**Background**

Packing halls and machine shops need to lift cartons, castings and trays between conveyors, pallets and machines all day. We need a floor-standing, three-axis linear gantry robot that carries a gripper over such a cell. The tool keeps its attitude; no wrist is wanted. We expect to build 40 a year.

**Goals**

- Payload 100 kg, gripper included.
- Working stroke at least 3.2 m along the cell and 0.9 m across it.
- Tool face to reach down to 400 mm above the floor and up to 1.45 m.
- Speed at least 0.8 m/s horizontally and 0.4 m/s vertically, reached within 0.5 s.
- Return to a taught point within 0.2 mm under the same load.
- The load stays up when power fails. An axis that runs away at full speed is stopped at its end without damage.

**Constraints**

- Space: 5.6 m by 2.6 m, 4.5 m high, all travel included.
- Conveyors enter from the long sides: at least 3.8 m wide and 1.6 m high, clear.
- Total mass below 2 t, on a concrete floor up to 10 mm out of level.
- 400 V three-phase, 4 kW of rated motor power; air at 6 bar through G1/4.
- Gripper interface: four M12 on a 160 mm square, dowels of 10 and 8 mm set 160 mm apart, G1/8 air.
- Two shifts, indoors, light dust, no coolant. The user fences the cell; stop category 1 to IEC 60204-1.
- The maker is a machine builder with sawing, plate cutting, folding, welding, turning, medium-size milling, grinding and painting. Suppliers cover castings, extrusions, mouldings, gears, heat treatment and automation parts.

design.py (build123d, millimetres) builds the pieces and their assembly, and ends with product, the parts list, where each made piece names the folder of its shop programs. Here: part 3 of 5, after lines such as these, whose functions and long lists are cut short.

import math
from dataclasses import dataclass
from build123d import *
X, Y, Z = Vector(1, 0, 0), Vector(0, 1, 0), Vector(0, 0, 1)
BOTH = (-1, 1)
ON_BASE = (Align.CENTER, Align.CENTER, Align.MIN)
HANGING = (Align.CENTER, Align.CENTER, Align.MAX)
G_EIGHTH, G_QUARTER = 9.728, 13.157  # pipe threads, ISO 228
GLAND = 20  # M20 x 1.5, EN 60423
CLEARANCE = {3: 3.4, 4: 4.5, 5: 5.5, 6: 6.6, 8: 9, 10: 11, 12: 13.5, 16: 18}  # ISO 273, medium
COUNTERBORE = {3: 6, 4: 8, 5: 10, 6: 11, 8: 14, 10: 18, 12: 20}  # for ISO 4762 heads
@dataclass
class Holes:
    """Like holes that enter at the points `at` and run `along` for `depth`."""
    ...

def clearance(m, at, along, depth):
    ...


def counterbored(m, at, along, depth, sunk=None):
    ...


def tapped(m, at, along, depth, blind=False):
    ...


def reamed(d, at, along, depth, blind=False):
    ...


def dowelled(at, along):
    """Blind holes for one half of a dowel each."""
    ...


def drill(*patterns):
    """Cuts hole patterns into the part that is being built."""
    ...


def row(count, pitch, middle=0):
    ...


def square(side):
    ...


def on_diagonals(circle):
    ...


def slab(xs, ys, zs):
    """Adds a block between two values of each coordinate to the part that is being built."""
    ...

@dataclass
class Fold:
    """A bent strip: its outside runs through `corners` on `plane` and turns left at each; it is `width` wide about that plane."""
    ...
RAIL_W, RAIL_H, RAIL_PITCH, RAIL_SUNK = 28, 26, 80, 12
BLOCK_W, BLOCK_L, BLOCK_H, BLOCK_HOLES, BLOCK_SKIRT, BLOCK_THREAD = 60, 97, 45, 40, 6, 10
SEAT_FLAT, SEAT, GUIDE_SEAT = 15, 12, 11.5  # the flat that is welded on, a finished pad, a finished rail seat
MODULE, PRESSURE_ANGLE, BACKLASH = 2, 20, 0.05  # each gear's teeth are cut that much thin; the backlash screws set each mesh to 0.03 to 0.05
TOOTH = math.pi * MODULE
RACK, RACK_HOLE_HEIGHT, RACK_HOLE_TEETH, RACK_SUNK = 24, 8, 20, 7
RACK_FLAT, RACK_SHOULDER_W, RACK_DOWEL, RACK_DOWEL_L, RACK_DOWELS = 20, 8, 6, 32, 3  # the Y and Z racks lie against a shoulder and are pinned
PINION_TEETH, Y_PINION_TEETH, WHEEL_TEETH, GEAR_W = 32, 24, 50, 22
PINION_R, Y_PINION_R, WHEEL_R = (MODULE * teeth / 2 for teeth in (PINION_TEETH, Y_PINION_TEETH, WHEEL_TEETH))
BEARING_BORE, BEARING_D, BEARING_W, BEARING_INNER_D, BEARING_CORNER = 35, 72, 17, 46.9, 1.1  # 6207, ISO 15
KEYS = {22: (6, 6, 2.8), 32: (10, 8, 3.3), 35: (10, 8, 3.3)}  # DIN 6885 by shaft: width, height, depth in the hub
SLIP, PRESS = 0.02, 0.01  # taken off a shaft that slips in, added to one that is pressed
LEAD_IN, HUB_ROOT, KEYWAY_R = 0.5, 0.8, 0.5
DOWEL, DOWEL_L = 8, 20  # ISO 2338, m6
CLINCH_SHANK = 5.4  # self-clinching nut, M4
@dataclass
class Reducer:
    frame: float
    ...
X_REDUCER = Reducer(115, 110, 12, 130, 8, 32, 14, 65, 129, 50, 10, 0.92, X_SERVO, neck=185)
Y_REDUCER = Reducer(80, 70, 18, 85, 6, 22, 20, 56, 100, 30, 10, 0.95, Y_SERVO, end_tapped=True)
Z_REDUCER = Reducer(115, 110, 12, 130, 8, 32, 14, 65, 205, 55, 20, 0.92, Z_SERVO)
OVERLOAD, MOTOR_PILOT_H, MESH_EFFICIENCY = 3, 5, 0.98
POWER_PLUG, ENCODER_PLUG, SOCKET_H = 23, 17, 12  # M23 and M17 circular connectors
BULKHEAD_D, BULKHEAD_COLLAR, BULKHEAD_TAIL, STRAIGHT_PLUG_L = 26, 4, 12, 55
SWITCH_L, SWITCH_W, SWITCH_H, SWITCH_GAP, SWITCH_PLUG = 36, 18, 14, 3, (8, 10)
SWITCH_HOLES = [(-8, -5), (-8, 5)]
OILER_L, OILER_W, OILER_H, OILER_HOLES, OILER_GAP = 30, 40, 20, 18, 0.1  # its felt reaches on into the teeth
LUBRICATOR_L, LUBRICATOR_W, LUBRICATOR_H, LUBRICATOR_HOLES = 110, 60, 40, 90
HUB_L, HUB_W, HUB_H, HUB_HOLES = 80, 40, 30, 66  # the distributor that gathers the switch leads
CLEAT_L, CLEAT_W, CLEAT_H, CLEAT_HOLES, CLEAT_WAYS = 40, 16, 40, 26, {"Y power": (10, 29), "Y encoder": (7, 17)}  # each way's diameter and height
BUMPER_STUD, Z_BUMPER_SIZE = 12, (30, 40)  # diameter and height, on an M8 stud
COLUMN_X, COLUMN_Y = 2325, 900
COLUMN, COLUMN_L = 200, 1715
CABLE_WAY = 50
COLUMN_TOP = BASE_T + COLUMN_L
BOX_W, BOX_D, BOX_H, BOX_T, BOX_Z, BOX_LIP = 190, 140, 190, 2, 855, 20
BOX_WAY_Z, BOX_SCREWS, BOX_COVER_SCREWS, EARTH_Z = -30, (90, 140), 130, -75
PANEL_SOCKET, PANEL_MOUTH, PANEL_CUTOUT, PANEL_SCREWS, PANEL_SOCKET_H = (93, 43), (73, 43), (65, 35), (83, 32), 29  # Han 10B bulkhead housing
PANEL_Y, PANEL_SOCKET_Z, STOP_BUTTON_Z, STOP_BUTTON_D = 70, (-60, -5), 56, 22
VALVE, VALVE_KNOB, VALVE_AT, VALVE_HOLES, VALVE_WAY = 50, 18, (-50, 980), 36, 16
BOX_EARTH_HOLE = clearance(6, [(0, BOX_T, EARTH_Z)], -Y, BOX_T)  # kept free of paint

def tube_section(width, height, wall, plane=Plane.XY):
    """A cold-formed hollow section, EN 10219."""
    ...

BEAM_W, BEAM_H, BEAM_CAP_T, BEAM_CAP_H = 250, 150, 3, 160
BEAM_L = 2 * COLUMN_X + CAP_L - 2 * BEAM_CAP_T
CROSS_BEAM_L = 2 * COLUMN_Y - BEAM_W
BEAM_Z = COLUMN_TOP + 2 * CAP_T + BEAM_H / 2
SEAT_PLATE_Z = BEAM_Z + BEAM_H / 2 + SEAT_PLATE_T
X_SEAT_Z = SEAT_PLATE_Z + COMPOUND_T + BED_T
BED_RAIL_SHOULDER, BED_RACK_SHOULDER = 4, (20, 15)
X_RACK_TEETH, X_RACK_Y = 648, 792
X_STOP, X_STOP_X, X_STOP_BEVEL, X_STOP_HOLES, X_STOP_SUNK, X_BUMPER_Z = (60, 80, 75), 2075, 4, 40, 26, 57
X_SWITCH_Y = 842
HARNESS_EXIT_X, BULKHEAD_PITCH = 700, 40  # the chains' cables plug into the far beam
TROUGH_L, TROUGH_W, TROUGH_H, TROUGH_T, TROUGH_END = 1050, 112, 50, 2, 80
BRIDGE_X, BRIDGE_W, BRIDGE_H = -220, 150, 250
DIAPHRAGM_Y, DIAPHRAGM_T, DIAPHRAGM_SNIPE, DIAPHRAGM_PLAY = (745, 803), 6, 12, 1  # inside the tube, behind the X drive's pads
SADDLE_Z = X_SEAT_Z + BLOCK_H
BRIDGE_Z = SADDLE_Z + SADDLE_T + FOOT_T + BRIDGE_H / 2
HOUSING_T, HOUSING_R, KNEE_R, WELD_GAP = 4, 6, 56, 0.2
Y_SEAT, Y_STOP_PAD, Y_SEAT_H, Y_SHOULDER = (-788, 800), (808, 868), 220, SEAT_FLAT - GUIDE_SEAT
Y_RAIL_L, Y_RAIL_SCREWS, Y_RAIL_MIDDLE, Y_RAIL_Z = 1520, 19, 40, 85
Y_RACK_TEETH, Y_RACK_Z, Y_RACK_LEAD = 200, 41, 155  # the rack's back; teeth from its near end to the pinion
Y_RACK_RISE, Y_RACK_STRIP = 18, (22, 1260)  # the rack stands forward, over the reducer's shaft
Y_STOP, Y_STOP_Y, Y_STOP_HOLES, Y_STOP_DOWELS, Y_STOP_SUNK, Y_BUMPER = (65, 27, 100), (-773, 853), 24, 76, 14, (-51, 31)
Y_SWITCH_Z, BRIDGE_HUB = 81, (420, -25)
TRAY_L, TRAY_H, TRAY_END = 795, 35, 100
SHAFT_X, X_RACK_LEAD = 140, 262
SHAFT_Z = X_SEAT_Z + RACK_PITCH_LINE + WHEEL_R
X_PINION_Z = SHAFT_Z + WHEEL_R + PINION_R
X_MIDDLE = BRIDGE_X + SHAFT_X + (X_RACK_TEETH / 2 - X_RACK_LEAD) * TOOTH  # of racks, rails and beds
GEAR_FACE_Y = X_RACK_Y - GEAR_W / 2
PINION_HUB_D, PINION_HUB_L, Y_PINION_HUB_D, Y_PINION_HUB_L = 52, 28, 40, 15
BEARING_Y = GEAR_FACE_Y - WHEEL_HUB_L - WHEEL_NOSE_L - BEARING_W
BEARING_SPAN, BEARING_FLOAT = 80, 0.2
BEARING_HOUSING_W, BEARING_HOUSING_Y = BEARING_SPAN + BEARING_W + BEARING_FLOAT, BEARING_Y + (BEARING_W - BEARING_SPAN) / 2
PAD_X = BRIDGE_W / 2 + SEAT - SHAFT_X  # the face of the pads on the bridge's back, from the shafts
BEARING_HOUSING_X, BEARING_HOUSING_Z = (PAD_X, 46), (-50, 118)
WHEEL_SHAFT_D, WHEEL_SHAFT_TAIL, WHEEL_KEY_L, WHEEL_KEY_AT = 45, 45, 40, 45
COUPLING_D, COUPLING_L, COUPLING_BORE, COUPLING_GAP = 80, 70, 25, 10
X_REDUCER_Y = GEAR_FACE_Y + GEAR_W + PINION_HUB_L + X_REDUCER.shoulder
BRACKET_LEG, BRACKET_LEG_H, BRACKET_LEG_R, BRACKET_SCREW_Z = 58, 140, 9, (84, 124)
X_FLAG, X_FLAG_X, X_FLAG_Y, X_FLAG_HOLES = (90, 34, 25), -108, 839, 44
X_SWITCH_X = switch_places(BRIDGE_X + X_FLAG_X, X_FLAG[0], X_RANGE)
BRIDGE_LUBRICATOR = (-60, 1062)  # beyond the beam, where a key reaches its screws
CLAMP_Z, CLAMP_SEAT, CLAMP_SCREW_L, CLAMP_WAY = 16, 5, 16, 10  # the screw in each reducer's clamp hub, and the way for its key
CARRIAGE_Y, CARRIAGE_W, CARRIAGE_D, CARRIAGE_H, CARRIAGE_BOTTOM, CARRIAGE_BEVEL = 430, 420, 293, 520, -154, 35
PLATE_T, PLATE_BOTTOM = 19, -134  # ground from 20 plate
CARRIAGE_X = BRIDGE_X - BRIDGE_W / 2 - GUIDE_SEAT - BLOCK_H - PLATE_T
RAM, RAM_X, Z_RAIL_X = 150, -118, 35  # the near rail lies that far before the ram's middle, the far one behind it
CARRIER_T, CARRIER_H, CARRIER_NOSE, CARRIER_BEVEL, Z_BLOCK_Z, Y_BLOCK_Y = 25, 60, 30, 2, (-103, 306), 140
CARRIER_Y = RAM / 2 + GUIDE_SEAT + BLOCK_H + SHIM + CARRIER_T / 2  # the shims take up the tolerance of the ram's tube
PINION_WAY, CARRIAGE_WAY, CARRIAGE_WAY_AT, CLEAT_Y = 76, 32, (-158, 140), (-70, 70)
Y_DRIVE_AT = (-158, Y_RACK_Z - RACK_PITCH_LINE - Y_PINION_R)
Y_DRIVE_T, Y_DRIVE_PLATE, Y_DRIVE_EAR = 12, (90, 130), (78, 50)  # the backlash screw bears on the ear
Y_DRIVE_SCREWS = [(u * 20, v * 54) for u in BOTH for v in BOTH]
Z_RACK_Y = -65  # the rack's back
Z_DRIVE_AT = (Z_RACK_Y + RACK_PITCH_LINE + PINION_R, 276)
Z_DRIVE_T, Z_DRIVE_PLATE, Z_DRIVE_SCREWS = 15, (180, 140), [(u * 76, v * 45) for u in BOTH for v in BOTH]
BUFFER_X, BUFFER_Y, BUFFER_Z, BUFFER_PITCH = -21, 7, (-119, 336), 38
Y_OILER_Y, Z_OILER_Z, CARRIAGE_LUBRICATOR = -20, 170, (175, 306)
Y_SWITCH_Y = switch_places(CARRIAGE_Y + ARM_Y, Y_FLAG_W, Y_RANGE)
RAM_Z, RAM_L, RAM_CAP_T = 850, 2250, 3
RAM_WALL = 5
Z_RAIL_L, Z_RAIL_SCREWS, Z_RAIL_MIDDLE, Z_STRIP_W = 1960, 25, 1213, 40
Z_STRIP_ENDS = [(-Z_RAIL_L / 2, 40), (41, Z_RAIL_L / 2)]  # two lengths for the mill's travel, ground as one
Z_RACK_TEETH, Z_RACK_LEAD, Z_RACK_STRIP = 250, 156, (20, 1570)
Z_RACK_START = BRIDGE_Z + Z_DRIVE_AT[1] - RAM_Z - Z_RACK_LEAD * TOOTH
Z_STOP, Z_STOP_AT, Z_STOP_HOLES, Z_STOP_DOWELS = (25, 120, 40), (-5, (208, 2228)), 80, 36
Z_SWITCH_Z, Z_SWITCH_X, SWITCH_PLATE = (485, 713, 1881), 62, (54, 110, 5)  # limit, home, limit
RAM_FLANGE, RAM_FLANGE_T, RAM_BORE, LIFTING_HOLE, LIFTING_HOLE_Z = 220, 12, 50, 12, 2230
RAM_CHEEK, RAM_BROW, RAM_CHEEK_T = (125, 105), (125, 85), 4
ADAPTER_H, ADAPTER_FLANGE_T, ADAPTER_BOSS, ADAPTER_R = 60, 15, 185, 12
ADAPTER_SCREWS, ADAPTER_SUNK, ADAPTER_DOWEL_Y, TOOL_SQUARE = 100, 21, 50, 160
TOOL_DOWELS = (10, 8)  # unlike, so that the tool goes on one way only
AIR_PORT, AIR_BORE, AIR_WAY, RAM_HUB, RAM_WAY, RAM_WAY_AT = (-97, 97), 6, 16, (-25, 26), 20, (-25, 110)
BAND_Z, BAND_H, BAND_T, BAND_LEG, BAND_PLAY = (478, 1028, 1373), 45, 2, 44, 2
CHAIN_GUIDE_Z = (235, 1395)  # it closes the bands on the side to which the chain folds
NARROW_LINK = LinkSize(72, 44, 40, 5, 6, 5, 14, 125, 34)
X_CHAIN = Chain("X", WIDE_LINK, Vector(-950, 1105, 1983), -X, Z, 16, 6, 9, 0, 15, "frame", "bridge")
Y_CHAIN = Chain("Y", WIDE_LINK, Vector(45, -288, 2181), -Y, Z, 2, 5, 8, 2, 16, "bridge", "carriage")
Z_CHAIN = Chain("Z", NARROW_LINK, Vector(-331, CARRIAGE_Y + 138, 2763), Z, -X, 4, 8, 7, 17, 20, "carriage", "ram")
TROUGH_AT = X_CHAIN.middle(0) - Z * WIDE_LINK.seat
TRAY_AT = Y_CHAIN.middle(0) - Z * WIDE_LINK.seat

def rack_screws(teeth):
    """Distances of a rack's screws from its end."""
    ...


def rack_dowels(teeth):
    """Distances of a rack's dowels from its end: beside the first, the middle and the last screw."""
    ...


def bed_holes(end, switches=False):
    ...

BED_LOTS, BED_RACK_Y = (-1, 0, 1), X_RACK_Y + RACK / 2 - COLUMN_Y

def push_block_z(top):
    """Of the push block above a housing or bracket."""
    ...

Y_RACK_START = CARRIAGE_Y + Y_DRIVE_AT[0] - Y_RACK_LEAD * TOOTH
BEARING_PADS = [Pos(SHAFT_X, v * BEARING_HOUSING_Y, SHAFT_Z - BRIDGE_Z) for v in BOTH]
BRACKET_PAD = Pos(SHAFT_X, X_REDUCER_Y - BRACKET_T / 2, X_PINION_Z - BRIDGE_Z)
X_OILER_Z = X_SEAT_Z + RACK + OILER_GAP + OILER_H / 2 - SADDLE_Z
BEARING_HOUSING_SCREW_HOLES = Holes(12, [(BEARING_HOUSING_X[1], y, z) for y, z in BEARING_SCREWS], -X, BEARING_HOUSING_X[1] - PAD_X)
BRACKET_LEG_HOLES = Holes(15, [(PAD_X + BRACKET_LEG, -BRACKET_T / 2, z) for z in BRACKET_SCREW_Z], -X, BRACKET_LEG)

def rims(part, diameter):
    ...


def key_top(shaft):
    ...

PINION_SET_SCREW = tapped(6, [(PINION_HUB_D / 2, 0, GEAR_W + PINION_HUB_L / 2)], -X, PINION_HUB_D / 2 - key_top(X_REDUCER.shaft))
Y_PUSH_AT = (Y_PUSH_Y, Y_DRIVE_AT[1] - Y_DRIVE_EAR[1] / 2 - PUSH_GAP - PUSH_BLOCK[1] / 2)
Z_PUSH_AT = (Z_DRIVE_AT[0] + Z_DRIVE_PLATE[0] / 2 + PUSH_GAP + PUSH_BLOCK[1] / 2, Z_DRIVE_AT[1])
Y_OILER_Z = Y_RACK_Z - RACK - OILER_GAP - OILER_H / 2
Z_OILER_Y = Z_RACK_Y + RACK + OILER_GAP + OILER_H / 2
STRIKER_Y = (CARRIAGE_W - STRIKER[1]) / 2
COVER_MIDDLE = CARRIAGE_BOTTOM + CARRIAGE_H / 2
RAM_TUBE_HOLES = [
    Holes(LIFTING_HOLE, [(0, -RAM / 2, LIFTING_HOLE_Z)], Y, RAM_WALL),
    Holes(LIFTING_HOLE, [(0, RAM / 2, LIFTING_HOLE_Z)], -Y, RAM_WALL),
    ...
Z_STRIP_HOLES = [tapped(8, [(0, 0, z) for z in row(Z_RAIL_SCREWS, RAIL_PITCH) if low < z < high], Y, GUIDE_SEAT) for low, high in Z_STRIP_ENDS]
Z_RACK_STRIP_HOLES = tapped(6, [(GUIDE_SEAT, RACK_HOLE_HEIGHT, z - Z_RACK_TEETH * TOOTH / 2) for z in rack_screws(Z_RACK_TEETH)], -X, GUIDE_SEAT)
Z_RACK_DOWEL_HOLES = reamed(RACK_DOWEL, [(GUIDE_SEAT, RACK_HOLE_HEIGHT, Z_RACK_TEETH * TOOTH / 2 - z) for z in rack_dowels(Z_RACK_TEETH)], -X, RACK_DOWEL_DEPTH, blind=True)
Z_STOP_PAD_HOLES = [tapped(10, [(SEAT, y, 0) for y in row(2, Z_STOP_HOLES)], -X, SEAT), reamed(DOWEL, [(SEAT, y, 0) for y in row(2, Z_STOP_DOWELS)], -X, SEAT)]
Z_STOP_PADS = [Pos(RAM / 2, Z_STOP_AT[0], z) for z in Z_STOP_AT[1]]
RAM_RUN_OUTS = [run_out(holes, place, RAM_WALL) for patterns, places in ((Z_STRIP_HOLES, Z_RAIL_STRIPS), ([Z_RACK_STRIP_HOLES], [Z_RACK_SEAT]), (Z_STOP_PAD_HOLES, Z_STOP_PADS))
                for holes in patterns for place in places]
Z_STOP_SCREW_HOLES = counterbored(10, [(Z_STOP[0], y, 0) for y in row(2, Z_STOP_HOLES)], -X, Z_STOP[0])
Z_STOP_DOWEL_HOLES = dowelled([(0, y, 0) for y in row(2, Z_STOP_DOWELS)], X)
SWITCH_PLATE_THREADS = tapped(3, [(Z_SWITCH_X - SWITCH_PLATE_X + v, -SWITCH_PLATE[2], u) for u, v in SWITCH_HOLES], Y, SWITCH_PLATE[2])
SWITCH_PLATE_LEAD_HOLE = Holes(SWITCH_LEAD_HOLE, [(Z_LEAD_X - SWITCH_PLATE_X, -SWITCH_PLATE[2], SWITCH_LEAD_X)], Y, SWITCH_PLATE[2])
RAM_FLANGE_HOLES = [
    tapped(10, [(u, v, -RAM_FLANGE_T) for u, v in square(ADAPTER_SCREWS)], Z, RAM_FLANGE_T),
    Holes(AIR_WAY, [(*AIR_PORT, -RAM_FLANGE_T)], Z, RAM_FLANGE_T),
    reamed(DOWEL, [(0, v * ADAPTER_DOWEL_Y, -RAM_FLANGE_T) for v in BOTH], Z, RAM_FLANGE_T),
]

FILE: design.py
ADAPTER_HOLES = {
    "screws": counterbored(10, [(u, v, 0) for u, v in square(ADAPTER_SCREWS)], Z, ADAPTER_H, ADAPTER_SUNK),
    "dowels": dowelled([(0, v * ADAPTER_DOWEL_Y, ADAPTER_H) for v in BOTH], -Z),
    "tool screws": tapped(12, [(u, v, 0) for u, v in square(TOOL_SQUARE)], Z, 24, blind=True),
    "large tool dowel": reamed(TOOL_DOWELS[0], [(-TOOL_SQUARE / 2, 0, 0)], Z, 15, blind=True),
    "small tool dowel": reamed(TOOL_DOWELS[1], [(TOOL_SQUARE / 2, 0, 0)], Z, 15, blind=True),
    "air": tapped(G_EIGHTH, [(*AIR_PORT, ADAPTER_H)], -Z, ADAPTER_FLANGE_T),  # the hose's fitting goes in from above, the tool's from below
}
BAND_OUTER, BAND_INNER = NARROW_LINK.width / 2 + BAND_PLAY + BAND_T, CARRIAGE_Y + RAM / 2 - Z_CHAIN.centre.Y
BAND_FOLD = Fold(Plane.XY, [(BAND_LEG, BAND_OUTER), (-BAND_T, BAND_OUTER), (-BAND_T, BAND_INNER), (BAND_LEG, BAND_INNER)], BAND_T, [BAND_T] * 2, BAND_H)
BAND_HOLES = clearance(5, [(-BAND_T, y, 0) for y in row(2, NARROW_LINK.bolts)], X, BAND_T)


def make_ram_tube():
    with BuildPart() as tube:
        extrude(tube_section(RAM, RAM, RAM_WALL), RAM_L)
        drill(*RAM_TUBE_HOLES, *RAM_RUN_OUTS)
    return tube.part


def make_ram_cap():
    with BuildPart() as cap:
        with BuildSketch():
            RectangleRounded(RAM, RAM, 2 * RAM_WALL)
        extrude(amount=RAM_CAP_T)
    return cap.part


def make_ram_flange():
    with BuildPart() as flange:
        with BuildSketch():
            RectangleRounded(RAM_FLANGE, RAM_FLANGE, ADAPTER_R / 2)
            Circle(RAM_BORE / 2, mode=Mode.SUBTRACT)
        extrude(amount=-RAM_FLANGE_T)
        drill(*RAM_FLANGE_HOLES)
    return flange.part


def make_ram_cheek():
    with BuildPart() as plate:
        Box(RAM_CHEEK[0], RAM_CHEEK_T, RAM_CHEEK[1], align=ON_BASE)
    return plate.part


def make_ram_brow():
    with BuildPart() as plate:
        Box(RAM_CHEEK_T, *RAM_BROW, align=ON_BASE)
    return plate.part


def z_rail_strip(k):
    with BuildPart() as strip:
        slab(row(2, Z_STRIP_W), (0, GUIDE_SEAT), Z_STRIP_ENDS[k])
        slab((RAIL_W / 2, Z_STRIP_W / 2), (GUIDE_SEAT - SEAT_FLAT, 0), Z_STRIP_ENDS[k])
        drill(Z_STRIP_HOLES[k])
    return strip.part


def make_z_rail_strip():
    return z_rail_strip(0)


def make_upper_z_rail_strip():
    return z_rail_strip(1)


def make_z_rack_strip():
    width, length = Z_RACK_STRIP
    with BuildPart() as strip:
        slab((0, GUIDE_SEAT), (0, width), row(2, length))
        slab((0, RACK_FLAT), (-RACK_SHOULDER_W, 0), row(2, length))
        drill(Z_RACK_STRIP_HOLES, Z_RACK_DOWEL_HOLES)
    return strip.part


def make_z_stop_pad():
    with BuildPart() as pad:
        Box(SEAT, *Z_STOP[1:], align=(Align.MIN, Align.CENTER, Align.CENTER))
        drill(*Z_STOP_PAD_HOLES)
    return pad.part


def make_z_stop():
    with BuildPart() as stop:
        Box(*Z_STOP, align=(Align.MIN, Align.CENTER, Align.CENTER))
        drill(Z_STOP_SCREW_HOLES, Z_STOP_DOWEL_HOLES)
    return stop.part


def make_switch_plate():
    with BuildPart() as plate:
        with BuildSketch(Plane.XZ):
            RectangleRounded(*SWITCH_PLATE[:2], SWITCH_PLATE[2])
        extrude(amount=SWITCH_PLATE[2])
        drill(SWITCH_PLATE_THREADS, SWITCH_PLATE_LEAD_HOLE)
    return plate.part


def make_chain_band():
    with BuildPart() as band:
        extrude(BAND_FOLD.section(), BAND_H / 2, both=True)
        drill(BAND_HOLES)
    return band.part


def make_chain_guide():
    with BuildPart() as guide:
        slab((0, BAND_T), (BAND_INNER, BAND_OUTER), CHAIN_GUIDE_Z)
    return guide.part


def make_tool_adapter():
    with BuildPart() as adapter:
        with BuildSketch():
            RectangleRounded(ADAPTER_BOSS, ADAPTER_BOSS, ADAPTER_R)
        extrude(amount=ADAPTER_H)
        with BuildSketch(Plane.XY.offset(ADAPTER_H)):
            RectangleRounded(RAM_FLANGE, RAM_FLANGE, ADAPTER_R / 2)
        extrude(amount=-ADAPTER_FLANGE_T)
        Hole(RAM_BORE / 2)
        chamfer(rims(adapter, RAM_BORE).sort_by(Axis.Z)[0], LEAD_IN)
        drill(*ADAPTER_HOLES.values())
    return adapter.part


# ---------------------------------------------------------------- Bought parts, drawn simply

SOCKET_HEAD = {3: (5.5, 2.5), 4: (7, 3), 5: (8.5, 4), 6: (10, 5), 8: (13, 6), 10: (16, 8), 12: (18, 10)}  # ISO 4762: head, key
HEXAGON = {6: (10, 4, 5.2), 12: (18, 7.5, 10.8), 16: (24, 10, 14.8)}  # ISO 4017 and 4032: flats, head, nut
BUTTON_HEAD = {4: (7.6, 2.2, 2.5), 5: (9.5, 2.75, 3)}  # ISO 7380: head, height, key


def hexagon(flats, z=0):
    with BuildSketch(Plane.XY.offset(z)) as outline:
        RegularPolygon(flats / 2, 6, major_radius=False)
    return outline.sketch


def make_cap_screw(m, length):
    head, key = SOCKET_HEAD[m]
    with BuildPart() as screw:
        Cylinder(m / 2, length, align=HANGING)
        Cylinder(head / 2, m, align=ON_BASE)
        extrude(hexagon(key, m), -0.55 * m, mode=Mode.SUBTRACT)
    return screw.part


def make_button_screw(m, length):
    head, height, key = BUTTON_HEAD[m]
    with BuildPart() as screw:
        Cylinder(m / 2, length, align=HANGING)
        Cone(head / 2, 0.7 * key, height, align=ON_BASE)
        extrude(hexagon(key, height), -0.6 * height, mode=Mode.SUBTRACT)
    return screw.part


def make_set_screw(m, length):
    with BuildPart() as screw:
        Cylinder(m / 2, length, align=HANGING)
        extrude(hexagon(m / 2), -m / 2, mode=Mode.SUBTRACT)
    return screw.part


def make_hex_bolt(m, length):
    with BuildPart() as bolt:
        Cylinder(m / 2, length, align=HANGING)
        extrude(hexagon(HEXAGON[m][0]), HEXAGON[m][1])
    return bolt.part


def make_nut(m):
    with BuildPart() as nut:
        extrude(hexagon(HEXAGON[m][0]), HEXAGON[m][2])
        Hole(m / 2)
    return nut.part


def make_ring(bore, outside, height, corner=0):
    with BuildPart() as ring:
        Cylinder(outside / 2, height, align=ON_BASE)
        Hole(bore / 2)
        if corner:
            chamfer(rims(ring, bore), corner)
    return ring.part


def make_clinch_nut():
    with BuildPart() as nut:
        turned([(CLINCH_SHANK, -0.9, 0), (7.9, 0, 2)])
        Hole(2)
    return nut.part


def make_dowel(d, length):
    with BuildPart() as pin:
        Cylinder(d / 2, length, align=ON_BASE)
        chamfer(pin.edges().filter_by(GeomType.CIRCLE), d / 10)
    return pin.part


def make_key():
    width, height, _ = KEYS[BEARING_BORE]
    with BuildPart() as key:
        with BuildSketch(Plane.YZ):
            SlotOverall(WHEEL_KEY_L - 0.2, width - SLIP, rotation=90)
        extrude(amount=height)
        chamfer(key.edges().group_by(Axis.X)[-1], KEYWAY_R)
    return key.part


def rail_holes(count):
    return Holes(9, [(x, 0, RAIL_H) for x in row(count, RAIL_PITCH)], -Z, RAIL_H, sink=14, sunk=RAIL_SUNK)


def rail_section(play=0):
    half, waist = RAIL_W / 2 + play, RAIL_W / 2 - 4 + play
    side = [(half, 0), (half, 7), (waist, 11), (waist, 15), (half, 19), (half, 23), (half - 3, RAIL_H + play)]
    with BuildSketch(Plane.YZ) as section:
        Polygon(*side, *[(-y, z) for y, z in side[::-1]], align=None)
    return section.sketch


def make_rail(length, screws):
    with BuildPart() as rail:
        extrude(rail_section(), length / 2, both=True)
        chamfer(rail.edges().filter_by(Axis.X, reverse=True), LEAD_IN)
        drill(rail_holes(screws))
    return rail.part


BLOCK_THREADS = tapped(8, [(u, v, BLOCK_H) for u, v in square(BLOCK_HOLES)], -Z, BLOCK_THREAD)


def make_block():
    with BuildPart() as block:
        with Locations((0, 0, BLOCK_SKIRT)):
            Box(70, BLOCK_W, BLOCK_H - BLOCK_SKIRT, align=ON_BASE)
            Box(BLOCK_L, BLOCK_W - 1, BLOCK_H - BLOCK_SKIRT - 1, align=ON_BASE)  # return caps and wipers
        extrude(rail_section(0.04), BLOCK_L, both=True, mode=Mode.SUBTRACT)
        drill(BLOCK_THREADS)
    return block.part


def rack_holes(teeth):
    return Holes(7, [(x, -RACK / 2, RACK_HOLE_HEIGHT) for x in rack_screws(teeth)], Y, RACK, sink=11, sunk=RACK_SUNK)


def rack_dowel_holes(teeth):
    """Reamed through the screwed-on rack and its strip as one; the rack then stays with that weldment."""
    return reamed(RACK_DOWEL, [(x, -RACK / 2, RACK_HOLE_HEIGHT) for x in rack_dowels(teeth)], Y, RACK)


def make_rack(teeth, *holes):
    """It starts in the middle of a gap."""
    slope, root = math.tan(math.radians(PRESSURE_ANGLE)), RACK - 2.25 * MODULE
    tip_half, root_half = TOOTH / 4 - MODULE * slope, TOOTH / 4 + 1.25 * MODULE * slope
    tooth = [(root_half, root), (tip_half, RACK), (-tip_half, RACK), (-root_half, root)]
    with BuildPart() as rack:
        with BuildSketch(Plane.XZ):
            Polygon((0, root), (0, 0), (teeth * TOOTH, 0), (teeth * TOOTH, root), *[((k - 0.5) * TOOTH + u, z) for k in range(teeth, 0, -1) for u, z in tooth], align=None)
        extrude(amount=RACK / 2, both=True)
        drill(rack_holes(teeth), *holes)
    return rack.part


def make_bumper(diameter, height):
    with BuildPart() as bumper:
        Cylinder(diameter / 2, height, align=ON_BASE)
        fillet(bumper.edges().sort_by(Axis.Z)[-1], diameter / 10)
        Cylinder(4, BUMPER_STUD, align=HANGING)
    return bumper.part


def make_damper(size):
    face = 0.35 * size.d
    with BuildPart() as barrel:
        with BuildSketch(Plane.XZ):
            with BuildLine():
                ThreePointArc((face, 0), (size.d / 2, size.height / 2), (face, size.height))
                Polyline((face, size.height), (0, size.height), (0, 0), (face, 0))
            make_face()
        revolve(axis=Axis.Z)
        Cylinder(size.stud / 2, BUMPER_STUD, align=HANGING)
    return barrel.part


def motor_holes(servo):
    return clearance(servo.bolt, [(u, v, -servo.flange) for u, v in on_diagonals(servo.circle)], Z, servo.flange)


def motor_sockets(servo):
    """The power socket on the body and the encoder's on the cap, as (thread, plane)."""
    return [(POWER_PLUG, Plane((0, servo.frame / 2, 20 - servo.body), x_dir=X, z_dir=Y)), (ENCODER_PLUG, Plane((0, servo.cap / 2, -servo.body - servo.cap_length / 2), x_dir=X, z_dir=Y))]


def rotor_steps(servo):
    """(diameter, from, to) of the journals, the magnet drum, the brake disc and the encoder disc."""
    end = -servo.body - servo.cap_length
    return [(servo.shaft + 3, end + 8, MOTOR_PILOT_H), (servo.drum, 20 - servo.body, -20), (servo.cap * 0.75, -servo.body - 22, -servo.body - 16), (servo.cap / 2, end + 8, end + 11)]


def turned(steps, play=0, mode=Mode.ADD):
    """Adds or cuts coaxial cylinders along Z."""
    for diameter, start, end in steps:
        with Locations((0, 0, start - play)):
            Cylinder(diameter / 2 + play, end - start + 2 * play, align=ON_BASE, mode=mode)


def frame_outline(side, z):
    with BuildSketch(Plane.XY.offset(z)) as outline:
        Rectangle(side, side)
        chamfer(outline.vertices(), side / 20)
    return outline.sketch


def make_motor(servo):
    """Stator, end shields and cap; the flange face is at z = 0 and the shaft points to +Z."""
    with BuildPart() as motor:
        extrude(frame_outline(servo.frame, 0), -servo.flange)
        with BuildSketch():
            Rectangle(servo.frame, servo.frame)
            with Locations(*square(servo.circle / math.sqrt(2) + 2 * servo.bolt + 6)):
                RectangleRounded(4 * servo.bolt + 6, 4 * servo.bolt + 6, servo.bolt, mode=Mode.SUBTRACT)
        extrude(amount=-servo.body)
        turned([(servo.pilot - SLIP, 0, MOTOR_PILOT_H), (servo.cap, -servo.body - servo.cap_length, 0)])
        fillet(motor.edges().sort_by(Axis.Z)[0], servo.cap / 12)
        for thread, plane in motor_sockets(servo):
            with Locations(plane.offset(-2)):
                Cylinder(thread / 2, SOCKET_H + 2, align=ON_BASE)
        turned(rotor_steps(servo)[:1], 0.03, Mode.SUBTRACT)
        turned(rotor_steps(servo)[1:], 0.5, Mode.SUBTRACT)
        drill(motor_holes(servo))
    return motor.part


def make_rotor(servo):
    with BuildPart() as rotor:
        turned([*rotor_steps(servo), (servo.shaft - SLIP, 0, servo.reach)])
    return rotor.part


def input_plane(reducer):
    """The motor's flange face, in the reducer's coordinates."""
    return Plane((reducer.neck, 0, -reducer.length), x_dir=-Z, z_dir=-X) if reducer.neck else Plane.XY.offset(-reducer.length)


def reducer_threads(reducer):
    plane, servo = input_plane(reducer), reducer.servo
    return [tapped(reducer.bolt, [(u, v, 0) for u, v in on_diagonals(reducer.circle)], -Z, 2.5 * reducer.bolt),
            tapped(servo.bolt, [plane.from_local_coords(p) for p in on_diagonals(servo.circle)], plane.z_dir, 2.5 * servo.bolt)]


SUN, STEM, CARRIER_Z, PLANET_Z, BEVEL = 12, 20, (-38, -28), (-58, -38), 36  # inside a reducer


def input_steps(reducer):
    """Clamp hub and stem, from the motor's flange face."""
    servo, stem_end = reducer.servo, reducer.neck - BEVEL if reducer.neck else reducer.length + PLANET_Z[0] - 1
    return [(servo.shaft + 24, MOTOR_PILOT_H + 3, servo.reach + 2), (STEM, servo.reach, stem_end)]


def clamp_screw(reducer):
    """Where the head of the hub's clamping screw bears, from the motor's flange face."""
    return Plane((CLAMP_SEAT, reducer.servo.shaft / 2 + CLAMP_SEAT, CLAMP_Z), z_dir=X)


def make_reducer(reducer):
    """Housing and motor adapter; the output flange is at z = 0 and its shaft points to +Z."""
    servo, motor_face = reducer.servo, input_plane(reducer)
    with BuildPart() as housing:
        extrude(frame_outline(reducer.frame, 0), -(reducer.length + reducer.frame / 2 if reducer.neck else reducer.length - reducer.adapter))
        turned([(reducer.pilot - SLIP, 0, reducer.pilot_height)])
        extrude(motor_face * frame_outline(servo.frame, 0), reducer.adapter)
        turned([(reducer.shaft + 10, CARRIER_Z[1], reducer.shoulder)], 0.03, Mode.SUBTRACT)
        turned([(reducer.frame * 0.8, PLANET_Z[0], CARRIER_Z[1])], 0.5, Mode.SUBTRACT)
        if reducer.neck:
            with Locations(motor_face):
                turned([(reducer.frame * 0.8, reducer.adapter, reducer.neck - reducer.frame / 2)])
            turned([(STEM, -reducer.length, PLANET_Z[0])], 0.03, Mode.SUBTRACT)
            turned([(reducer.frame * 0.9, -reducer.length - BEVEL, BEVEL - reducer.length)], 0.5, Mode.SUBTRACT)
        with Locations(motor_face):
            turned([(servo.pilot, 0, MOTOR_PILOT_H + 1)], mode=Mode.SUBTRACT)
            turned(input_steps(reducer)[:1], 2, Mode.SUBTRACT)
            turned(input_steps(reducer)[1:], 0.03, Mode.SUBTRACT)
            turned([(STEM, input_steps(reducer)[1][2], input_steps(reducer)[1][2] + 2)], 0.03, Mode.SUBTRACT)
            with Locations(*[(0, y, 0.8 * reducer.adapter) for y in row(2, servo.frame)]):  # a recess in each side of the adapter
                Box(0.55 * servo.frame, 0.2 * reducer.adapter, 4, mode=Mode.SUBTRACT)
            with Locations(clamp_screw(reducer)):
                turned([(CLAMP_WAY, 0, servo.frame)], mode=Mode.SUBTRACT)
        drill(*reducer_threads(reducer))
    return housing.part


def make_reducer_input(reducer):
    """Clamp hub with its sun or bevel pinion, from the motor's flange face."""
    servo, (hub, stem) = reducer.servo, input_steps(reducer)
    with BuildPart() as shaft:
        turned([hub, stem])
        with Locations((0, 0, stem[2])):
            if reducer.neck:
                Cone(BEVEL - 1, BEVEL - 13, 12, align=ON_BASE)
            else:
                Cylinder(SUN / 2, PLANET_Z[1] - PLANET_Z[0], align=ON_BASE)
        turned([(servo.shaft, 0, servo.reach + 0.5)], mode=Mode.SUBTRACT)
        with Locations((0, 0, hub[1])):
            Box(1.5, hub[0], servo.reach - hub[1], align=(Align.CENTER, Align.MIN, Align.MIN), mode=Mode.SUBTRACT)
        with Locations(clamp_screw(reducer)):
            turned([(5, -hub[0], 0), (CLEARANCE[5], -CLAMP_SEAT, 0), (9, 0, hub[0])], mode=Mode.SUBTRACT)
    return shaft.part


def output_threads(reducer):
    return [tapped(8, [(0, 0, reducer.reach)], -Z, 19)] * reducer.end_tapped


def make_reducer_output(reducer):
    """Keyed shaft, carrier and planets."""
    width, height, _ = KEYS[reducer.shaft]
    planet = (reducer.frame * 0.8 - SUN) / 2 - 1
    with BuildPart() as shaft:
        turned([(reducer.shaft - SLIP, 0, reducer.reach), (reducer.shaft + 10, CARRIER_Z[1], reducer.shoulder), (reducer.frame * 0.75, *CARRIER_Z)])
        chamfer(shaft.edges().sort_by(Axis.Z)[-1], 2 * LEAD_IN)
        with BuildSketch(Plane.YZ.offset(key_top(reducer.shaft))):
            with Locations((0, (reducer.shoulder + reducer.reach) / 2)):
                SlotOverall(reducer.reach - reducer.shoulder - 8, width - SLIP, rotation=90)
        extrude(amount=-height)
        chamfer(shaft.edges(Select.LAST).group_by(Axis.X)[-1], KEYWAY_R)
        with PolarLocations((SUN + planet) / 2 + 0.5, 3):
            turned([(planet, *PLANET_Z)])
        if reducer.neck:
            turned([(SUN, BEVEL - reducer.length, CARRIER_Z[0]), (STEM, BEVEL - reducer.length, PLANET_Z[0] - 1)])
            with Locations((0, 0, BEVEL - reducer.length)):
                Cone(BEVEL - 13, BEVEL - 1, 12, align=HANGING)
        drill(*output_threads(reducer))
    return shaft.part


def plug_tail(thread):
    """Where the cable leaves an elbow plug, toward +X."""
    return Vector(1.6 * thread, 0, SOCKET_H + 0.8 * thread)


def make_plug(thread):
    tail = plug_tail(thread)
    with BuildPart() as plug:
        turned([(thread + 5, 2, SOCKET_H + 4), (thread + 2, SOCKET_H, tail.Z + thread / 2 + 2)])
        fillet(plug.edges().sort_by(Axis.Z)[-1], thread / 5)
        with Locations(Plane(tail, z_dir=-X)):
            Cylinder(thread / 2 - 1, tail.X, align=ON_BASE)
        turned([(thread, 0, SOCKET_H + 1)], mode=Mode.SUBTRACT)
    return plug.part


def make_straight_plug(thread):
    with BuildPart() as plug:
        turned([(thread + 5, 2, SOCKET_H + 4), (thread + 2, SOCKET_H, STRAIGHT_PLUG_L)])
        fillet(plug.edges().sort_by(Axis.Z)[-1], thread / 5)
        turned([(thread, 0, SOCKET_H + 1)], mode=Mode.SUBTRACT)
    return plug.part


def make_bulkhead(nose, bore=0):
    """A socket or a hose union that screws into a wall."""
    with BuildPart() as body:
        turned([(GLAND, -BULKHEAD_TAIL, 0), (nose, 0, BULKHEAD_COLLAR + SOCKET_H)])
        extrude(hexagon(BULKHEAD_D), BULKHEAD_COLLAR)
        if bore:
            Hole(bore / 2)
    return body.part


def make_coupling():
    """Two slit clamping hubs; the disc packs between them are drawn as one ring"""
    hub, screw = (COUPLING_L - COUPLING_GAP) / 2, (COUPLING_D + COUPLING_BORE) / 4
    with BuildPart() as coupling:
        with Locations(*[(0, 0, z) for z in row(2, hub + COUPLING_GAP)]):
            Cylinder(COUPLING_D / 2, hub)
            Box(COUPLING_D, 1.5, hub, align=(Align.MIN, Align.CENTER, Align.CENTER), mode=Mode.SUBTRACT)
            with Locations(Plane((screw, 10, 0), z_dir=Y)):  # the clamping screws
                Cylinder(COUNTERBORE[10] / 2, COUPLING_D, align=ON_BASE, mode=Mode.SUBTRACT)
                turned([(SOCKET_HEAD[10][0], 0, 10), (10, -20, 0)])
        Cylinder(COUPLING_D / 2 - 2, COUPLING_GAP)
        Hole(COUPLING_BORE / 2)
    return coupling.part


COMB_PITCH = 12.5


def link_threads(size):
    return [tapped(size.bolt, [(size.pitch / 2, y, side * size.seat) for y in row(2, size.bolts)], Z * -side, size.bar + size.proud) for side in BOTH]

def make_link(size, end=False):
    """One link along +X: outer cheeks with bores at 0, inner cheeks with pins a pitch on, and two cross bars."""
    r, half, pin, play = size.height / 2, size.width / 2, size.height / 6, 0.08
    with BuildPart() as link:
        for centre, outside in ((0, half), (size.pitch, half - size.cheek - play)):
            with BuildSketch(Plane.XZ.offset(outside)):
                with Locations((centre, 0)):
                    Circle(r)
                with Locations(((centre + size.pitch / 2) / 2, 0)):
                    Rectangle(size.pitch / 2, size.height)
            extrude(amount=play - size.cheek)
        with Locations((size.pitch / 2, -half, 0)):
            Box(size.pitch - size.height - 1, 2 * size.cheek, size.height, align=(Align.CENTER, Align.MIN, Align.CENTER))
        with Locations(Plane((size.pitch, -half, 0), z_dir=Y)):
            Cylinder(pin, size.cheek + 1, align=ON_BASE)
        with Locations(Plane((0, -half, 0), z_dir=Y)):
            Cylinder(pin + play, size.cheek, align=ON_BASE, mode=Mode.SUBTRACT)
        mirror(about=Plane.XZ)
        bar = size.bar + size.proud * end
        with Locations(*[(size.pitch / 2, 0, side * (r - size.bar + bar / 2)) for side in BOTH]):
            Box(size.pitch - 0.8 * size.height, size.width - 4 * size.cheek - 1, bar)
            Box(size.pitch - size.height - 1, size.width - 2 * size.cheek, bar)
        if end:  # it has steel thread inserts
            drill(*link_threads(size))
            teeth = row(int((size.width - 4 * size.cheek) / COMB_PITCH), COMB_PITCH)
            with Locations(*[(x, y, 0) for x in row(2, size.pitch - 0.8 * size.height, size.pitch / 2) for y in teeth]):  # the combs to which the cables are tied
                Box(12, 4, 2 * size.seat, mode=Mode.SUBTRACT)
    return link.part


SWITCH_SCREW_HOLES = counterbored(3, [(u, v, SWITCH_H) for u, v in SWITCH_HOLES], -Z, SWITCH_H, 6.5)
OILER_SCREW_HOLES = counterbored(5, [(x, 0, OILER_W) for x in row(2, OILER_HOLES)], -Z, OILER_W)
OILER_THREADS = tapped(5, [(x, 0, 0) for x in row(2, OILER_HOLES)], Z, 15)  # those on the carriage are screwed through its plate
LUBRICATOR_SCREW_HOLES = counterbored(5, [(x, 0, LUBRICATOR_H) for x in row(2, LUBRICATOR_HOLES)], -Z, LUBRICATOR_H, 20)
HUB_SCREW_HOLES = counterbored(4, [(x, 0, HUB_H) for x in row(2, HUB_HOLES)], -Z, HUB_H, 10)
CLEAT_SCREW_HOLES = counterbored(5, [(x, 0, CLEAT_H) for x in row(2, CLEAT_HOLES)], -Z, CLEAT_H, 6)
VALVE_SCREW_HOLES = counterbored(5, [(x, 0, VALVE) for x in row(2, VALVE_HOLES)], -Z, VALVE, VALVE - 18)
VALVE_INLET = tapped(G_QUARTER, [(0, -VALVE / 2, VALVE / 2)], Y, 12)
PANEL_SOCKET_HOLES = clearance(4, [(x, y, 5) for x in row(2, PANEL_SCREWS[0]) for y in row(2, PANEL_SCREWS[1])], -Z, 5)
HUB_PORTS, PORT_H, PANEL_INSERT, BUTTON_BLOCK = row(4, 16), 8, 15, 45  # the ports take the switches; the Z hub's fourth is the tool's
FITTING_D, FITTING_H, FITTING_THREAD = 14, 22, 6
LUG_T, LUG_END = 1, Vector(18, 0, 2.5)


def make_housed(length, width, height, holes):
    """A small bought unit in a plain case."""
    with BuildPart() as unit:
        with BuildSketch():
            RectangleRounded(length, width, width / 10)
        extrude(amount=height)
        drill(holes)
    return unit.part


def make_switch():
    with BuildPart() as sensor:
        add(make_housed(SWITCH_L, SWITCH_W, SWITCH_H, SWITCH_SCREW_HOLES))
        with Locations(Plane((-SWITCH_L / 2, 0, SWITCH_H / 2), z_dir=-X)):
            Cylinder(SWITCH_PLUG[0] / 2, SWITCH_PLUG[1], align=ON_BASE)
    return sensor.part


def make_cleat():
    with BuildPart() as cleat:
        add(make_housed(CLEAT_L, CLEAT_W, CLEAT_H, CLEAT_SCREW_HOLES))
        drill(*[Holes(d, [(0, -CLEAT_W / 2, height)], Y, CLEAT_W) for d, height in CLEAT_WAYS.values()])
    return cleat.part


def make_hub():
    with BuildPart() as hub:
        add(make_housed(HUB_L, HUB_W, HUB_H, HUB_SCREW_HOLES))
        with Locations(*[Plane((x, HUB_W / 2, HUB_H / 2), z_dir=Y) for x in HUB_PORTS], Plane((HUB_L / 2, 0, HUB_H / 2), z_dir=X)):
            Cylinder(6, PORT_H, align=ON_BASE)  # M12 sockets
    return hub.part


def make_panel_socket():
    with BuildPart() as socket:
        Box(*PANEL_SOCKET, PANEL_SOCKET_HOLES.depth, align=ON_BASE)
        with BuildSketch():
            RectangleRounded(*PANEL_MOUTH, 5)
        extrude(amount=PANEL_SOCKET_H)
        Box(PANEL_CUTOUT[0] - 2, PANEL_CUTOUT[1] - 2, PANEL_INSERT, align=HANGING)
        with Locations((0, 0, PANEL_SOCKET_H)):
            Box(*PANEL_CUTOUT, PANEL_INSERT, align=HANGING, mode=Mode.SUBTRACT)
        drill(PANEL_SOCKET_HOLES)
    return socket.part


def make_stop_button():
    with BuildPart() as button:
        turned([(STOP_BUTTON_D, -BUTTON_BLOCK, 0), (30, 0, 16), (40, 16, 30)])
        fillet(button.edges().sort_by(Axis.Z)[-1], 8)
    return button.part


def make_air_fitting():
    with BuildPart() as fitting:
        turned([(G_EIGHTH, -FITTING_THREAD, 0), (FITTING_D, 0, FITTING_H)])  # turned by a key in its bore
        Hole(AIR_BORE / 2)
    return fitting.part


def make_air_valve():
    """The supply screws into its top; the hose pushes into the fitting at its back."""
    with BuildPart() as valve:
        add(make_housed(VALVE, VALVE, VALVE, VALVE_SCREW_HOLES))
        turned([(FITTING_D, -FITTING_H, 0), (22, VALVE, VALVE + 6)])
        with Locations((0, 0, VALVE + 6)):
            Box(8, 40, VALVE_KNOB - 6, align=ON_BASE)
        turned([(AIR_BORE, -FITTING_H, 0)], mode=Mode.SUBTRACT)
        drill(VALVE_INLET)
    return valve.part


def make_earth_lug():
    with BuildPart() as lug:
        Cylinder(6, LUG_T, align=ON_BASE)
        Box(LUG_END.X, 4, LUG_T, align=(Align.MIN, Align.CENTER, Align.MIN))
        Hole(3.2)
        with Locations(Plane(LUG_END, z_dir=-X)):
            Cylinder(2.4, 9, align=ON_BASE)
    return lug.part


def make_grommet(hole, wall):
    rim, lip = (3, 2) if hole >= CABLE_WAY else (1, 1)
    with BuildPart() as grommet:
        turned([(hole, -wall, 0), (hole + 6, 0, lip), (hole + 6, -wall - lip, -wall)])
        Hole(hole / 2 - rim)
    return grommet.part


# ---------------------------------------------------------------- Places


def at(origin, x=X, z=Z):
    return Plane(origin, x_dir=x, z_dir=z).location


def each(places, *offsets):
    return [place * offset for place in places for offset in offsets]


def half_sunk(holes, *places):
    """Where the dowels stand in their holes."""
    return each(holes.seats(*places), Pos(Z=-DOWEL_L / 2))


COLUMNS = [Pos(u * COLUMN_X, v * COLUMN_Y) for u in BOTH for v in BOTH]  # the last one carries the harness
CAPS = each(COLUMNS, Pos(Z=COLUMN_TOP))
BOX = COLUMNS[-1] * Pos(0, COLUMN / 2, BOX_Z)
PANEL_SOCKETS = [BOX * at((BOX_W / 2, PANEL_Y, z), Y, X) for z in PANEL_SOCKET_Z]
EARTH_LUG = BOX * at(BOX_EARTH_HOLE.at[0], X, Y)
STOP_BUTTON = BOX * at((BOX_W / 2, PANEL_Y, STOP_BUTTON_Z), Y, X)
AIR_VALVE = COLUMNS[-1] * at((VALVE_AT[0], COLUMN / 2, VALVE_AT[1]), X, Y)
CROSS_BEAM_X = (BEAM_L - BEAM_W) / 2
CORNERS = [Pos(u * (CROSS_BEAM_X - BEAM_W / 2), v * CROSS_BEAM_L / 2, BEAM_Z) * Rot(Z=90 * k) for k, (u, v) in enumerate([(-1, -1), (1, -1), (1, 1), (-1, 1)])]
FAR_BEAM = Pos(0, COLUMN_Y, BEAM_Z)
SEAT_PLATES = [Pos(0, v * COLUMN_Y, SEAT_PLATE_Z) for v in BOTH]
BEDS = [at((X_MIDDLE, v * COLUMN_Y, X_SEAT_Z), X * v) for v in BOTH]
BED_SCREW_SEATS = [seat for end in BED_LOTS for line in ("inner", "outer") for seat in bed_holes(end)[line].seats(*BEDS)]
X_RAILS = [Pos(bed.position) for bed in BEDS]
X_RACKS = each(BEDS, Pos(-X_RACK_TEETH * TOOTH / 2, X_RACK_Y - COLUMN_Y))
X_STOPS = each(X_RAILS, *[at((u * X_STOP_X, 0, 0), X * -u) for u in BOTH])
X_SWITCHES = [Pos(x, X_SWITCH_Y, X_SEAT_Z + BED_RAIL_SHOULDER) for x in X_SWITCH_X]
TROUGHS = each([Pos(TROUGH_AT + X * (TROUGH_END - TROUGH_L / 2))], Pos(), at((-TROUGH_L, 0, 0), -X))

BRIDGE = Pos(BRIDGE_X, 0, BRIDGE_Z)
BRIDGE_FRONT, BRIDGE_BACK = BRIDGE_X - BRIDGE_W / 2 - GUIDE_SEAT, BRIDGE_X + BRIDGE_W / 2
DIAPHRAGMS = [BRIDGE * Pos(DIAPHRAGM_PLAY / 2, y, -DIAPHRAGM_PLAY / 2) for y in DIAPHRAGM_Y]  # on the tube's floor and against its back wall
Y_SEAT_FACE = Pos(BRIDGE_FRONT, 0, BRIDGE_Z)
SADDLES = [Pos(BRIDGE_X, v * COLUMN_Y, SADDLE_Z) for v in BOTH]
CHEEKS = [Pos(X=x) for x in row(2, BRIDGE_W - HOUSING_T)]
TRAYS = each([Pos(TRAY_AT + Y * (TRAY_END - TRAY_L / 2))], Pos(), at((0, TRAY_L, 0), -X))
Y_RAILS = [at((BRIDGE_FRONT, Y_RAIL_MIDDLE, z), Y, -X) for z in row(2, 2 * Y_RAIL_Z, BRIDGE_Z)]
Y_RACK = at((BRIDGE_FRONT - Y_RACK_RISE - RACK / 2, Y_RACK_START, BRIDGE_Z + Y_RACK_Z), Y, -Z)
Y_STOPS = [at((BRIDGE_FRONT - Y_SHOULDER, y, BRIDGE_Z), X, Z * -v) for y, v in zip(Y_STOP_Y, BOTH)]
Y_SWITCHES = [at((BRIDGE_BACK, y, BRIDGE_Z + Y_SWITCH_Z), Z, X) for y in Y_SWITCH_Y]
Y_HUB = BRIDGE * at((BRIDGE_W / 2, *BRIDGE_HUB), Y, X)
X_FLAGS = [at((BRIDGE_X + X_FLAG_X, v * X_FLAG_Y, SADDLE_Z), X * v) for v in BOTH]
X_OILERS = each(X_FLAGS, at((0, -X_FLAG[1] / 2, X_OILER_Z), X, -Y))
X_LUBRICATOR = at((BRIDGE_X + BRIDGE_LUBRICATOR[0], BRIDGE_LUBRICATOR[1], SADDLE_Z), X, -Z)

SHAFT_AT = Vector(BRIDGE_X + SHAFT_X, 0, SHAFT_Z)
HOUSINGS = each([BRIDGE], *BEARING_PADS)
BEARINGS = [at(SHAFT_AT + Y * v * y, X, Y * v) for v in BOTH for y in (BEARING_Y, BEARING_Y - BEARING_SPAN)]
RETAINERS = each(HOUSINGS, *[at((0, v * BEARING_HOUSING_W / 2, 0), X, Y * v) for v in BOTH])
WHEEL_SHAFTS = [at(SHAFT_AT + Y * v * BEARING_Y, -Z, Y * v) for v in BOTH]
WHEELS = [at(SHAFT_AT + Y * v * (GEAR_FACE_Y + GEAR_W), -Z, Y * -v) for v in BOTH]
END_WASHERS = each(WHEELS, Rot(X=180))
HOUSING_WASHERS = BEARING_HOUSING_SCREW_HOLES.seats(*HOUSINGS)
X_PUSH_BLOCKS = [shaft * at((PAD_X, 0, push_block_z(top)), -Y, X) for shaft, top in zip((*HOUSINGS, BRIDGE * BRACKET_PAD), (BEARING_HOUSING_Z[1], BEARING_HOUSING_Z[1], BRACKET_LEG_H))]

CARRIAGE = Pos(CARRIAGE_X, CARRIAGE_Y, BRIDGE_Z)
NEAR_CARRIERS, FAR_CARRIERS = ([CARRIAGE * Pos(0, v * CARRIER_Y, z) for z in Z_BLOCK_Z] for v in BOTH)
Y_PLATE, Z_PLATE = CARRIAGE * Pos(0, *Y_DRIVE_AT), CARRIAGE * Pos(PLATE_T, *Z_DRIVE_AT)
Y_WASHERS = [Y_PLATE * at((-Y_DRIVE_T, u, v), Y, -X) for u, v in Y_DRIVE_SCREWS]
Z_WASHERS = [Z_PLATE * at((Z_DRIVE_T, u, v), Y, X) for u, v in Z_DRIVE_SCREWS]
PUSH_BLOCKS = each([CARRIAGE], at((0, *Y_PUSH_AT), -Y, -X), at((PLATE_T, *Z_PUSH_AT), Z, X)) + X_PUSH_BLOCKS
PUSHED = ["carriage"] * 2 + ["bridge"] * len(X_PUSH_BLOCKS)
STRIKERS = [CARRIAGE * Pos(PLATE_T, v * STRIKER_Y, 0) for v in BOTH]
CLEATS = [CARRIAGE * at((PLATE_T, y, CARRIAGE_WAY_AT[1]), Z, X) for y in CLEAT_Y]
BUFFER_BLOCKS = [CARRIAGE * at((0, BUFFER_Y, z), X, Z * v) for z, v in zip(BUFFER_Z, BOTH)]
CARRIAGE_OILERS = each([CARRIAGE], at((PLATE_T, Y_OILER_Y, Y_OILER_Z), Y, X), at((0, Z_OILER_Y, Z_OILER_Z), Z, -X))
Z_LUBRICATOR = CARRIAGE * at((PLATE_T, *CARRIAGE_LUBRICATOR), Z, X)
COVER = CARRIAGE * Pos(Z=COVER_MIDDLE)

RAM_FOOT = Pos(CARRIAGE_X + RAM_X, CARRIAGE_Y, RAM_Z)
Z_RAILS = [RAM_FOOT * at((v * Z_RAIL_X, v * (RAM / 2 + GUIDE_SEAT), Z_RAIL_MIDDLE), Z, Y * v) for v in BOTH]
Z_BLOCKS = [rail * Pos(X=BRIDGE_Z + z - rail.position.Z) for rail in Z_RAILS for z in Z_BLOCK_Z]
Z_RACK = RAM_FOOT * at((RAM / 2 + GUIDE_SEAT + RACK / 2, Z_RACK_Y, Z_RACK_START + Z_RACK_TEETH * TOOTH), -Z, Y)
Z_STOPS = each(each([RAM_FOOT], *Z_STOP_PADS), Pos(X=SEAT))
Z_SWITCHES = [RAM_FOOT * at((Z_SWITCH_X, -RAM / 2 - SWITCH_PLATE[2], z), Z, -Y) for z in Z_SWITCH_Z]
Z_HUB = RAM_FOOT * at((RAM / 2, *RAM_HUB), Y, X)
BANDS = [Pos(Z_CHAIN.middle(-1).X - NARROW_LINK.seat, Z_CHAIN.centre.Y, z) for z in (Z_CHAIN.middle(-1).Z, *[RAM_Z + z for z in BAND_Z])]
ADAPTER = RAM_FOOT * Pos(Z=-RAM_FLANGE_T - ADAPTER_H)
AIR_FITTING = ADAPTER * Pos(*AIR_PORT, ADAPTER_H)


@dataclass
class Drive:
    """A servo, its reducer and the pinion on it."""
    axis: str
    reducer: Reducer
    flange: Location
    clocked: float  # degrees from the reducer's X to the key and the first tooth
    hub: float
    radius: float  # the pinion's
    tails: tuple  # degrees by which the power and encoder plugs are turned
    grams: tuple  # motor and reducer
    meshes: int = 1
    key_way: float = 0  # degrees by which the reducer is turned, so that a key reaches its clamping screw

    @property
    def output(self):
        return self.flange * Rot(Z=self.clocked)

    @property
    def pinion(self):
        return self.output * Pos(Z=self.reducer.shoulder + self.hub + GEAR_W) * Rot(X=180)

    @property
    def motor(self):
        return self.flange * input_plane(self.reducer).location

    @property
    def housing(self):
        return self.flange * Rot(Z=self.key_way)

    @property
    def input(self):
        return self.motor * Rot(Z=self.key_way)

    @property
    def plugs(self):
        return [self.motor * plane.location * Rot(Z=turn) for (_, plane), turn in zip(motor_sockets(self.reducer.servo), self.tails)]

    def set_screw_place(self, length):
        return each(PINION_SET_SCREW.seats(self.pinion), Pos(Z=length - PINION_SET_SCREW.depth))


X_DRIVE = Drive("X", X_REDUCER, at((SHAFT_AT.X, X_REDUCER_Y, X_PINION_Z), -X, -Y), 90 + 180 / PINION_TEETH, PINION_HUB_L, PINION_R, (0, 0), (8000, 13000), meshes=2)
Y_DRIVE = Drive("Y", Y_REDUCER, Y_PLATE * at((-Y_DRIVE_T, 0, 0), Y, X), 90, Y_PINION_HUB_L, Y_PINION_R, (-90, -40), (3800, 3400), key_way=180)
Z_DRIVE = Drive("Z", Z_REDUCER, Z_PLATE * at((Z_DRIVE_T, 0, 0), Z, -X), -90, PINION_HUB_L, PINION_R, (90, 90), (8000, 8500))
REDUCER_BRACKET = Pos(X_DRIVE.flange.position)
BRACKET_WASHERS = BRACKET_LEG_HOLES.seats(REDUCER_BRACKET)
Y_END_WASHER = Y_DRIVE.pinion * Rot(X=180)
DRIVES, CHAINS = (X_DRIVE, Y_DRIVE, Z_DRIVE), (X_CHAIN, Y_CHAIN, Z_CHAIN)


def chain_ends(chain):
    return [link.location for link in (chain.links()[0], chain.links()[-1])]


def chain_links(chain):
    return [link.location for link in chain.links()[1:-1]]


# ---------------------------------------------------------------- Cable routes

GRID = 12  # the harness is a bundle of three by three
HARNESS = {  # diameter, place in the bundle, lane across the Y chain
    "X power": (11, (1, 0), None), "X encoder": (7, (1, -1), None), "Y switches": (7, (-1, -1), None),
    "Y power": (10, (-1, 0), -2.5), "Y encoder": (7, (-1, 1), -0.5), "tool signals": (8, (0, -1), -1.5), "air": (8, (0, 1), 0.5),
    "Z power": (11, (0, 0), 1.5), "Z encoder": (7, (1, 1), 2.5),
}
LANE, LEAD_D, TRUNK_R, BEND = 12.5, 4, 60, 3.3  # a cable bends at BEND diameters


def laid(body, corners, radius, aside=Vector()):
    """Points and directions along a route with rounded corners; `aside` is the cable's place in its bundle."""
    corners = [Vector(corner) for corner in corners]
    way = (corners[1] - corners[0]).normalized()
    points = [(corners[0] + aside, way)]
    for corner, following in zip(corners[1:], corners[2:]):
        onward = (following - corner).normalized()
        angle = way.get_angle(onward)
        lead = radius * math.tan(math.radians(angle / 2))
        points.append((corner - way * lead + aside, way))
        aside, way = aside.rotate(Axis((0, 0, 0), way.cross(onward)), angle), onward
        points.append((corner + way * lead + aside, way))
    points.append((corners[-1] + aside, way))
    return [[body, list(point), list(heading)] for point, heading in points]


def through_chain(chain, sideways, inward):
    """A point in each link, so far along the vector `sideways` and toward the inside of the loop."""
    points = []
    for k, link in enumerate(chain.links()):
        points.append([chain.body(k), list(chain.middle(k) + sideways + link.z_dir * inward), list(link.x_dir)])
    return points


def onward(route, body, corners, d, run_out):
    """Continues a route from its last point: straight on for `run_out`, then by corners whose None stays as it was."""
    _, point, heading = route[-1]
    full = [Vector(point), Vector(point) + Vector(heading) * run_out]
    for corner in corners:
        full.append(Vector(*[was if new is None else new for was, new in zip(full[-1], corner)]))
    return route + laid(body, full, BEND * d)[1:]


def point(place, *local):
    return (place * Pos(*local)).position


def plug_end(drive, k):
    return point(drive.plugs[k], plug_tail((POWER_PLUG, ENCODER_PLUG)[k]))


def trunk(height, width):
    """Up the column and along the far beam, from the column box."""
    mouth = point(BOX, 0, 2 * BOX_T, BOX_WAY_Z)
    corners = [mouth, (COLUMN_X, COLUMN_Y, mouth.Z), (COLUMN_X, COLUMN_Y, BEAM_Z), (HARNESS_EXIT_X + 6 * TRUNK_R, COLUMN_Y, BEAM_Z)]
    return laid("frame", corners, TRUNK_R, Vector(height, 0, width))


def bulkheads(*kinds):
    """The places in the far beam's outer wall of the lines whose names end so."""
    return [FAR_BEAM * at((HARNESS_EXIT_X + BULKHEAD_PITCH * j, BEAM_W / 2, BULKHEAD_PITCH * -i), X, Y) for name, (_, (i, j), _) in HARNESS.items() if name.endswith(kinds)]


POWER_BULKHEADS, SIGNAL_BULKHEADS = bulkheads("power"), bulkheads("encoder", "switches", "signals")
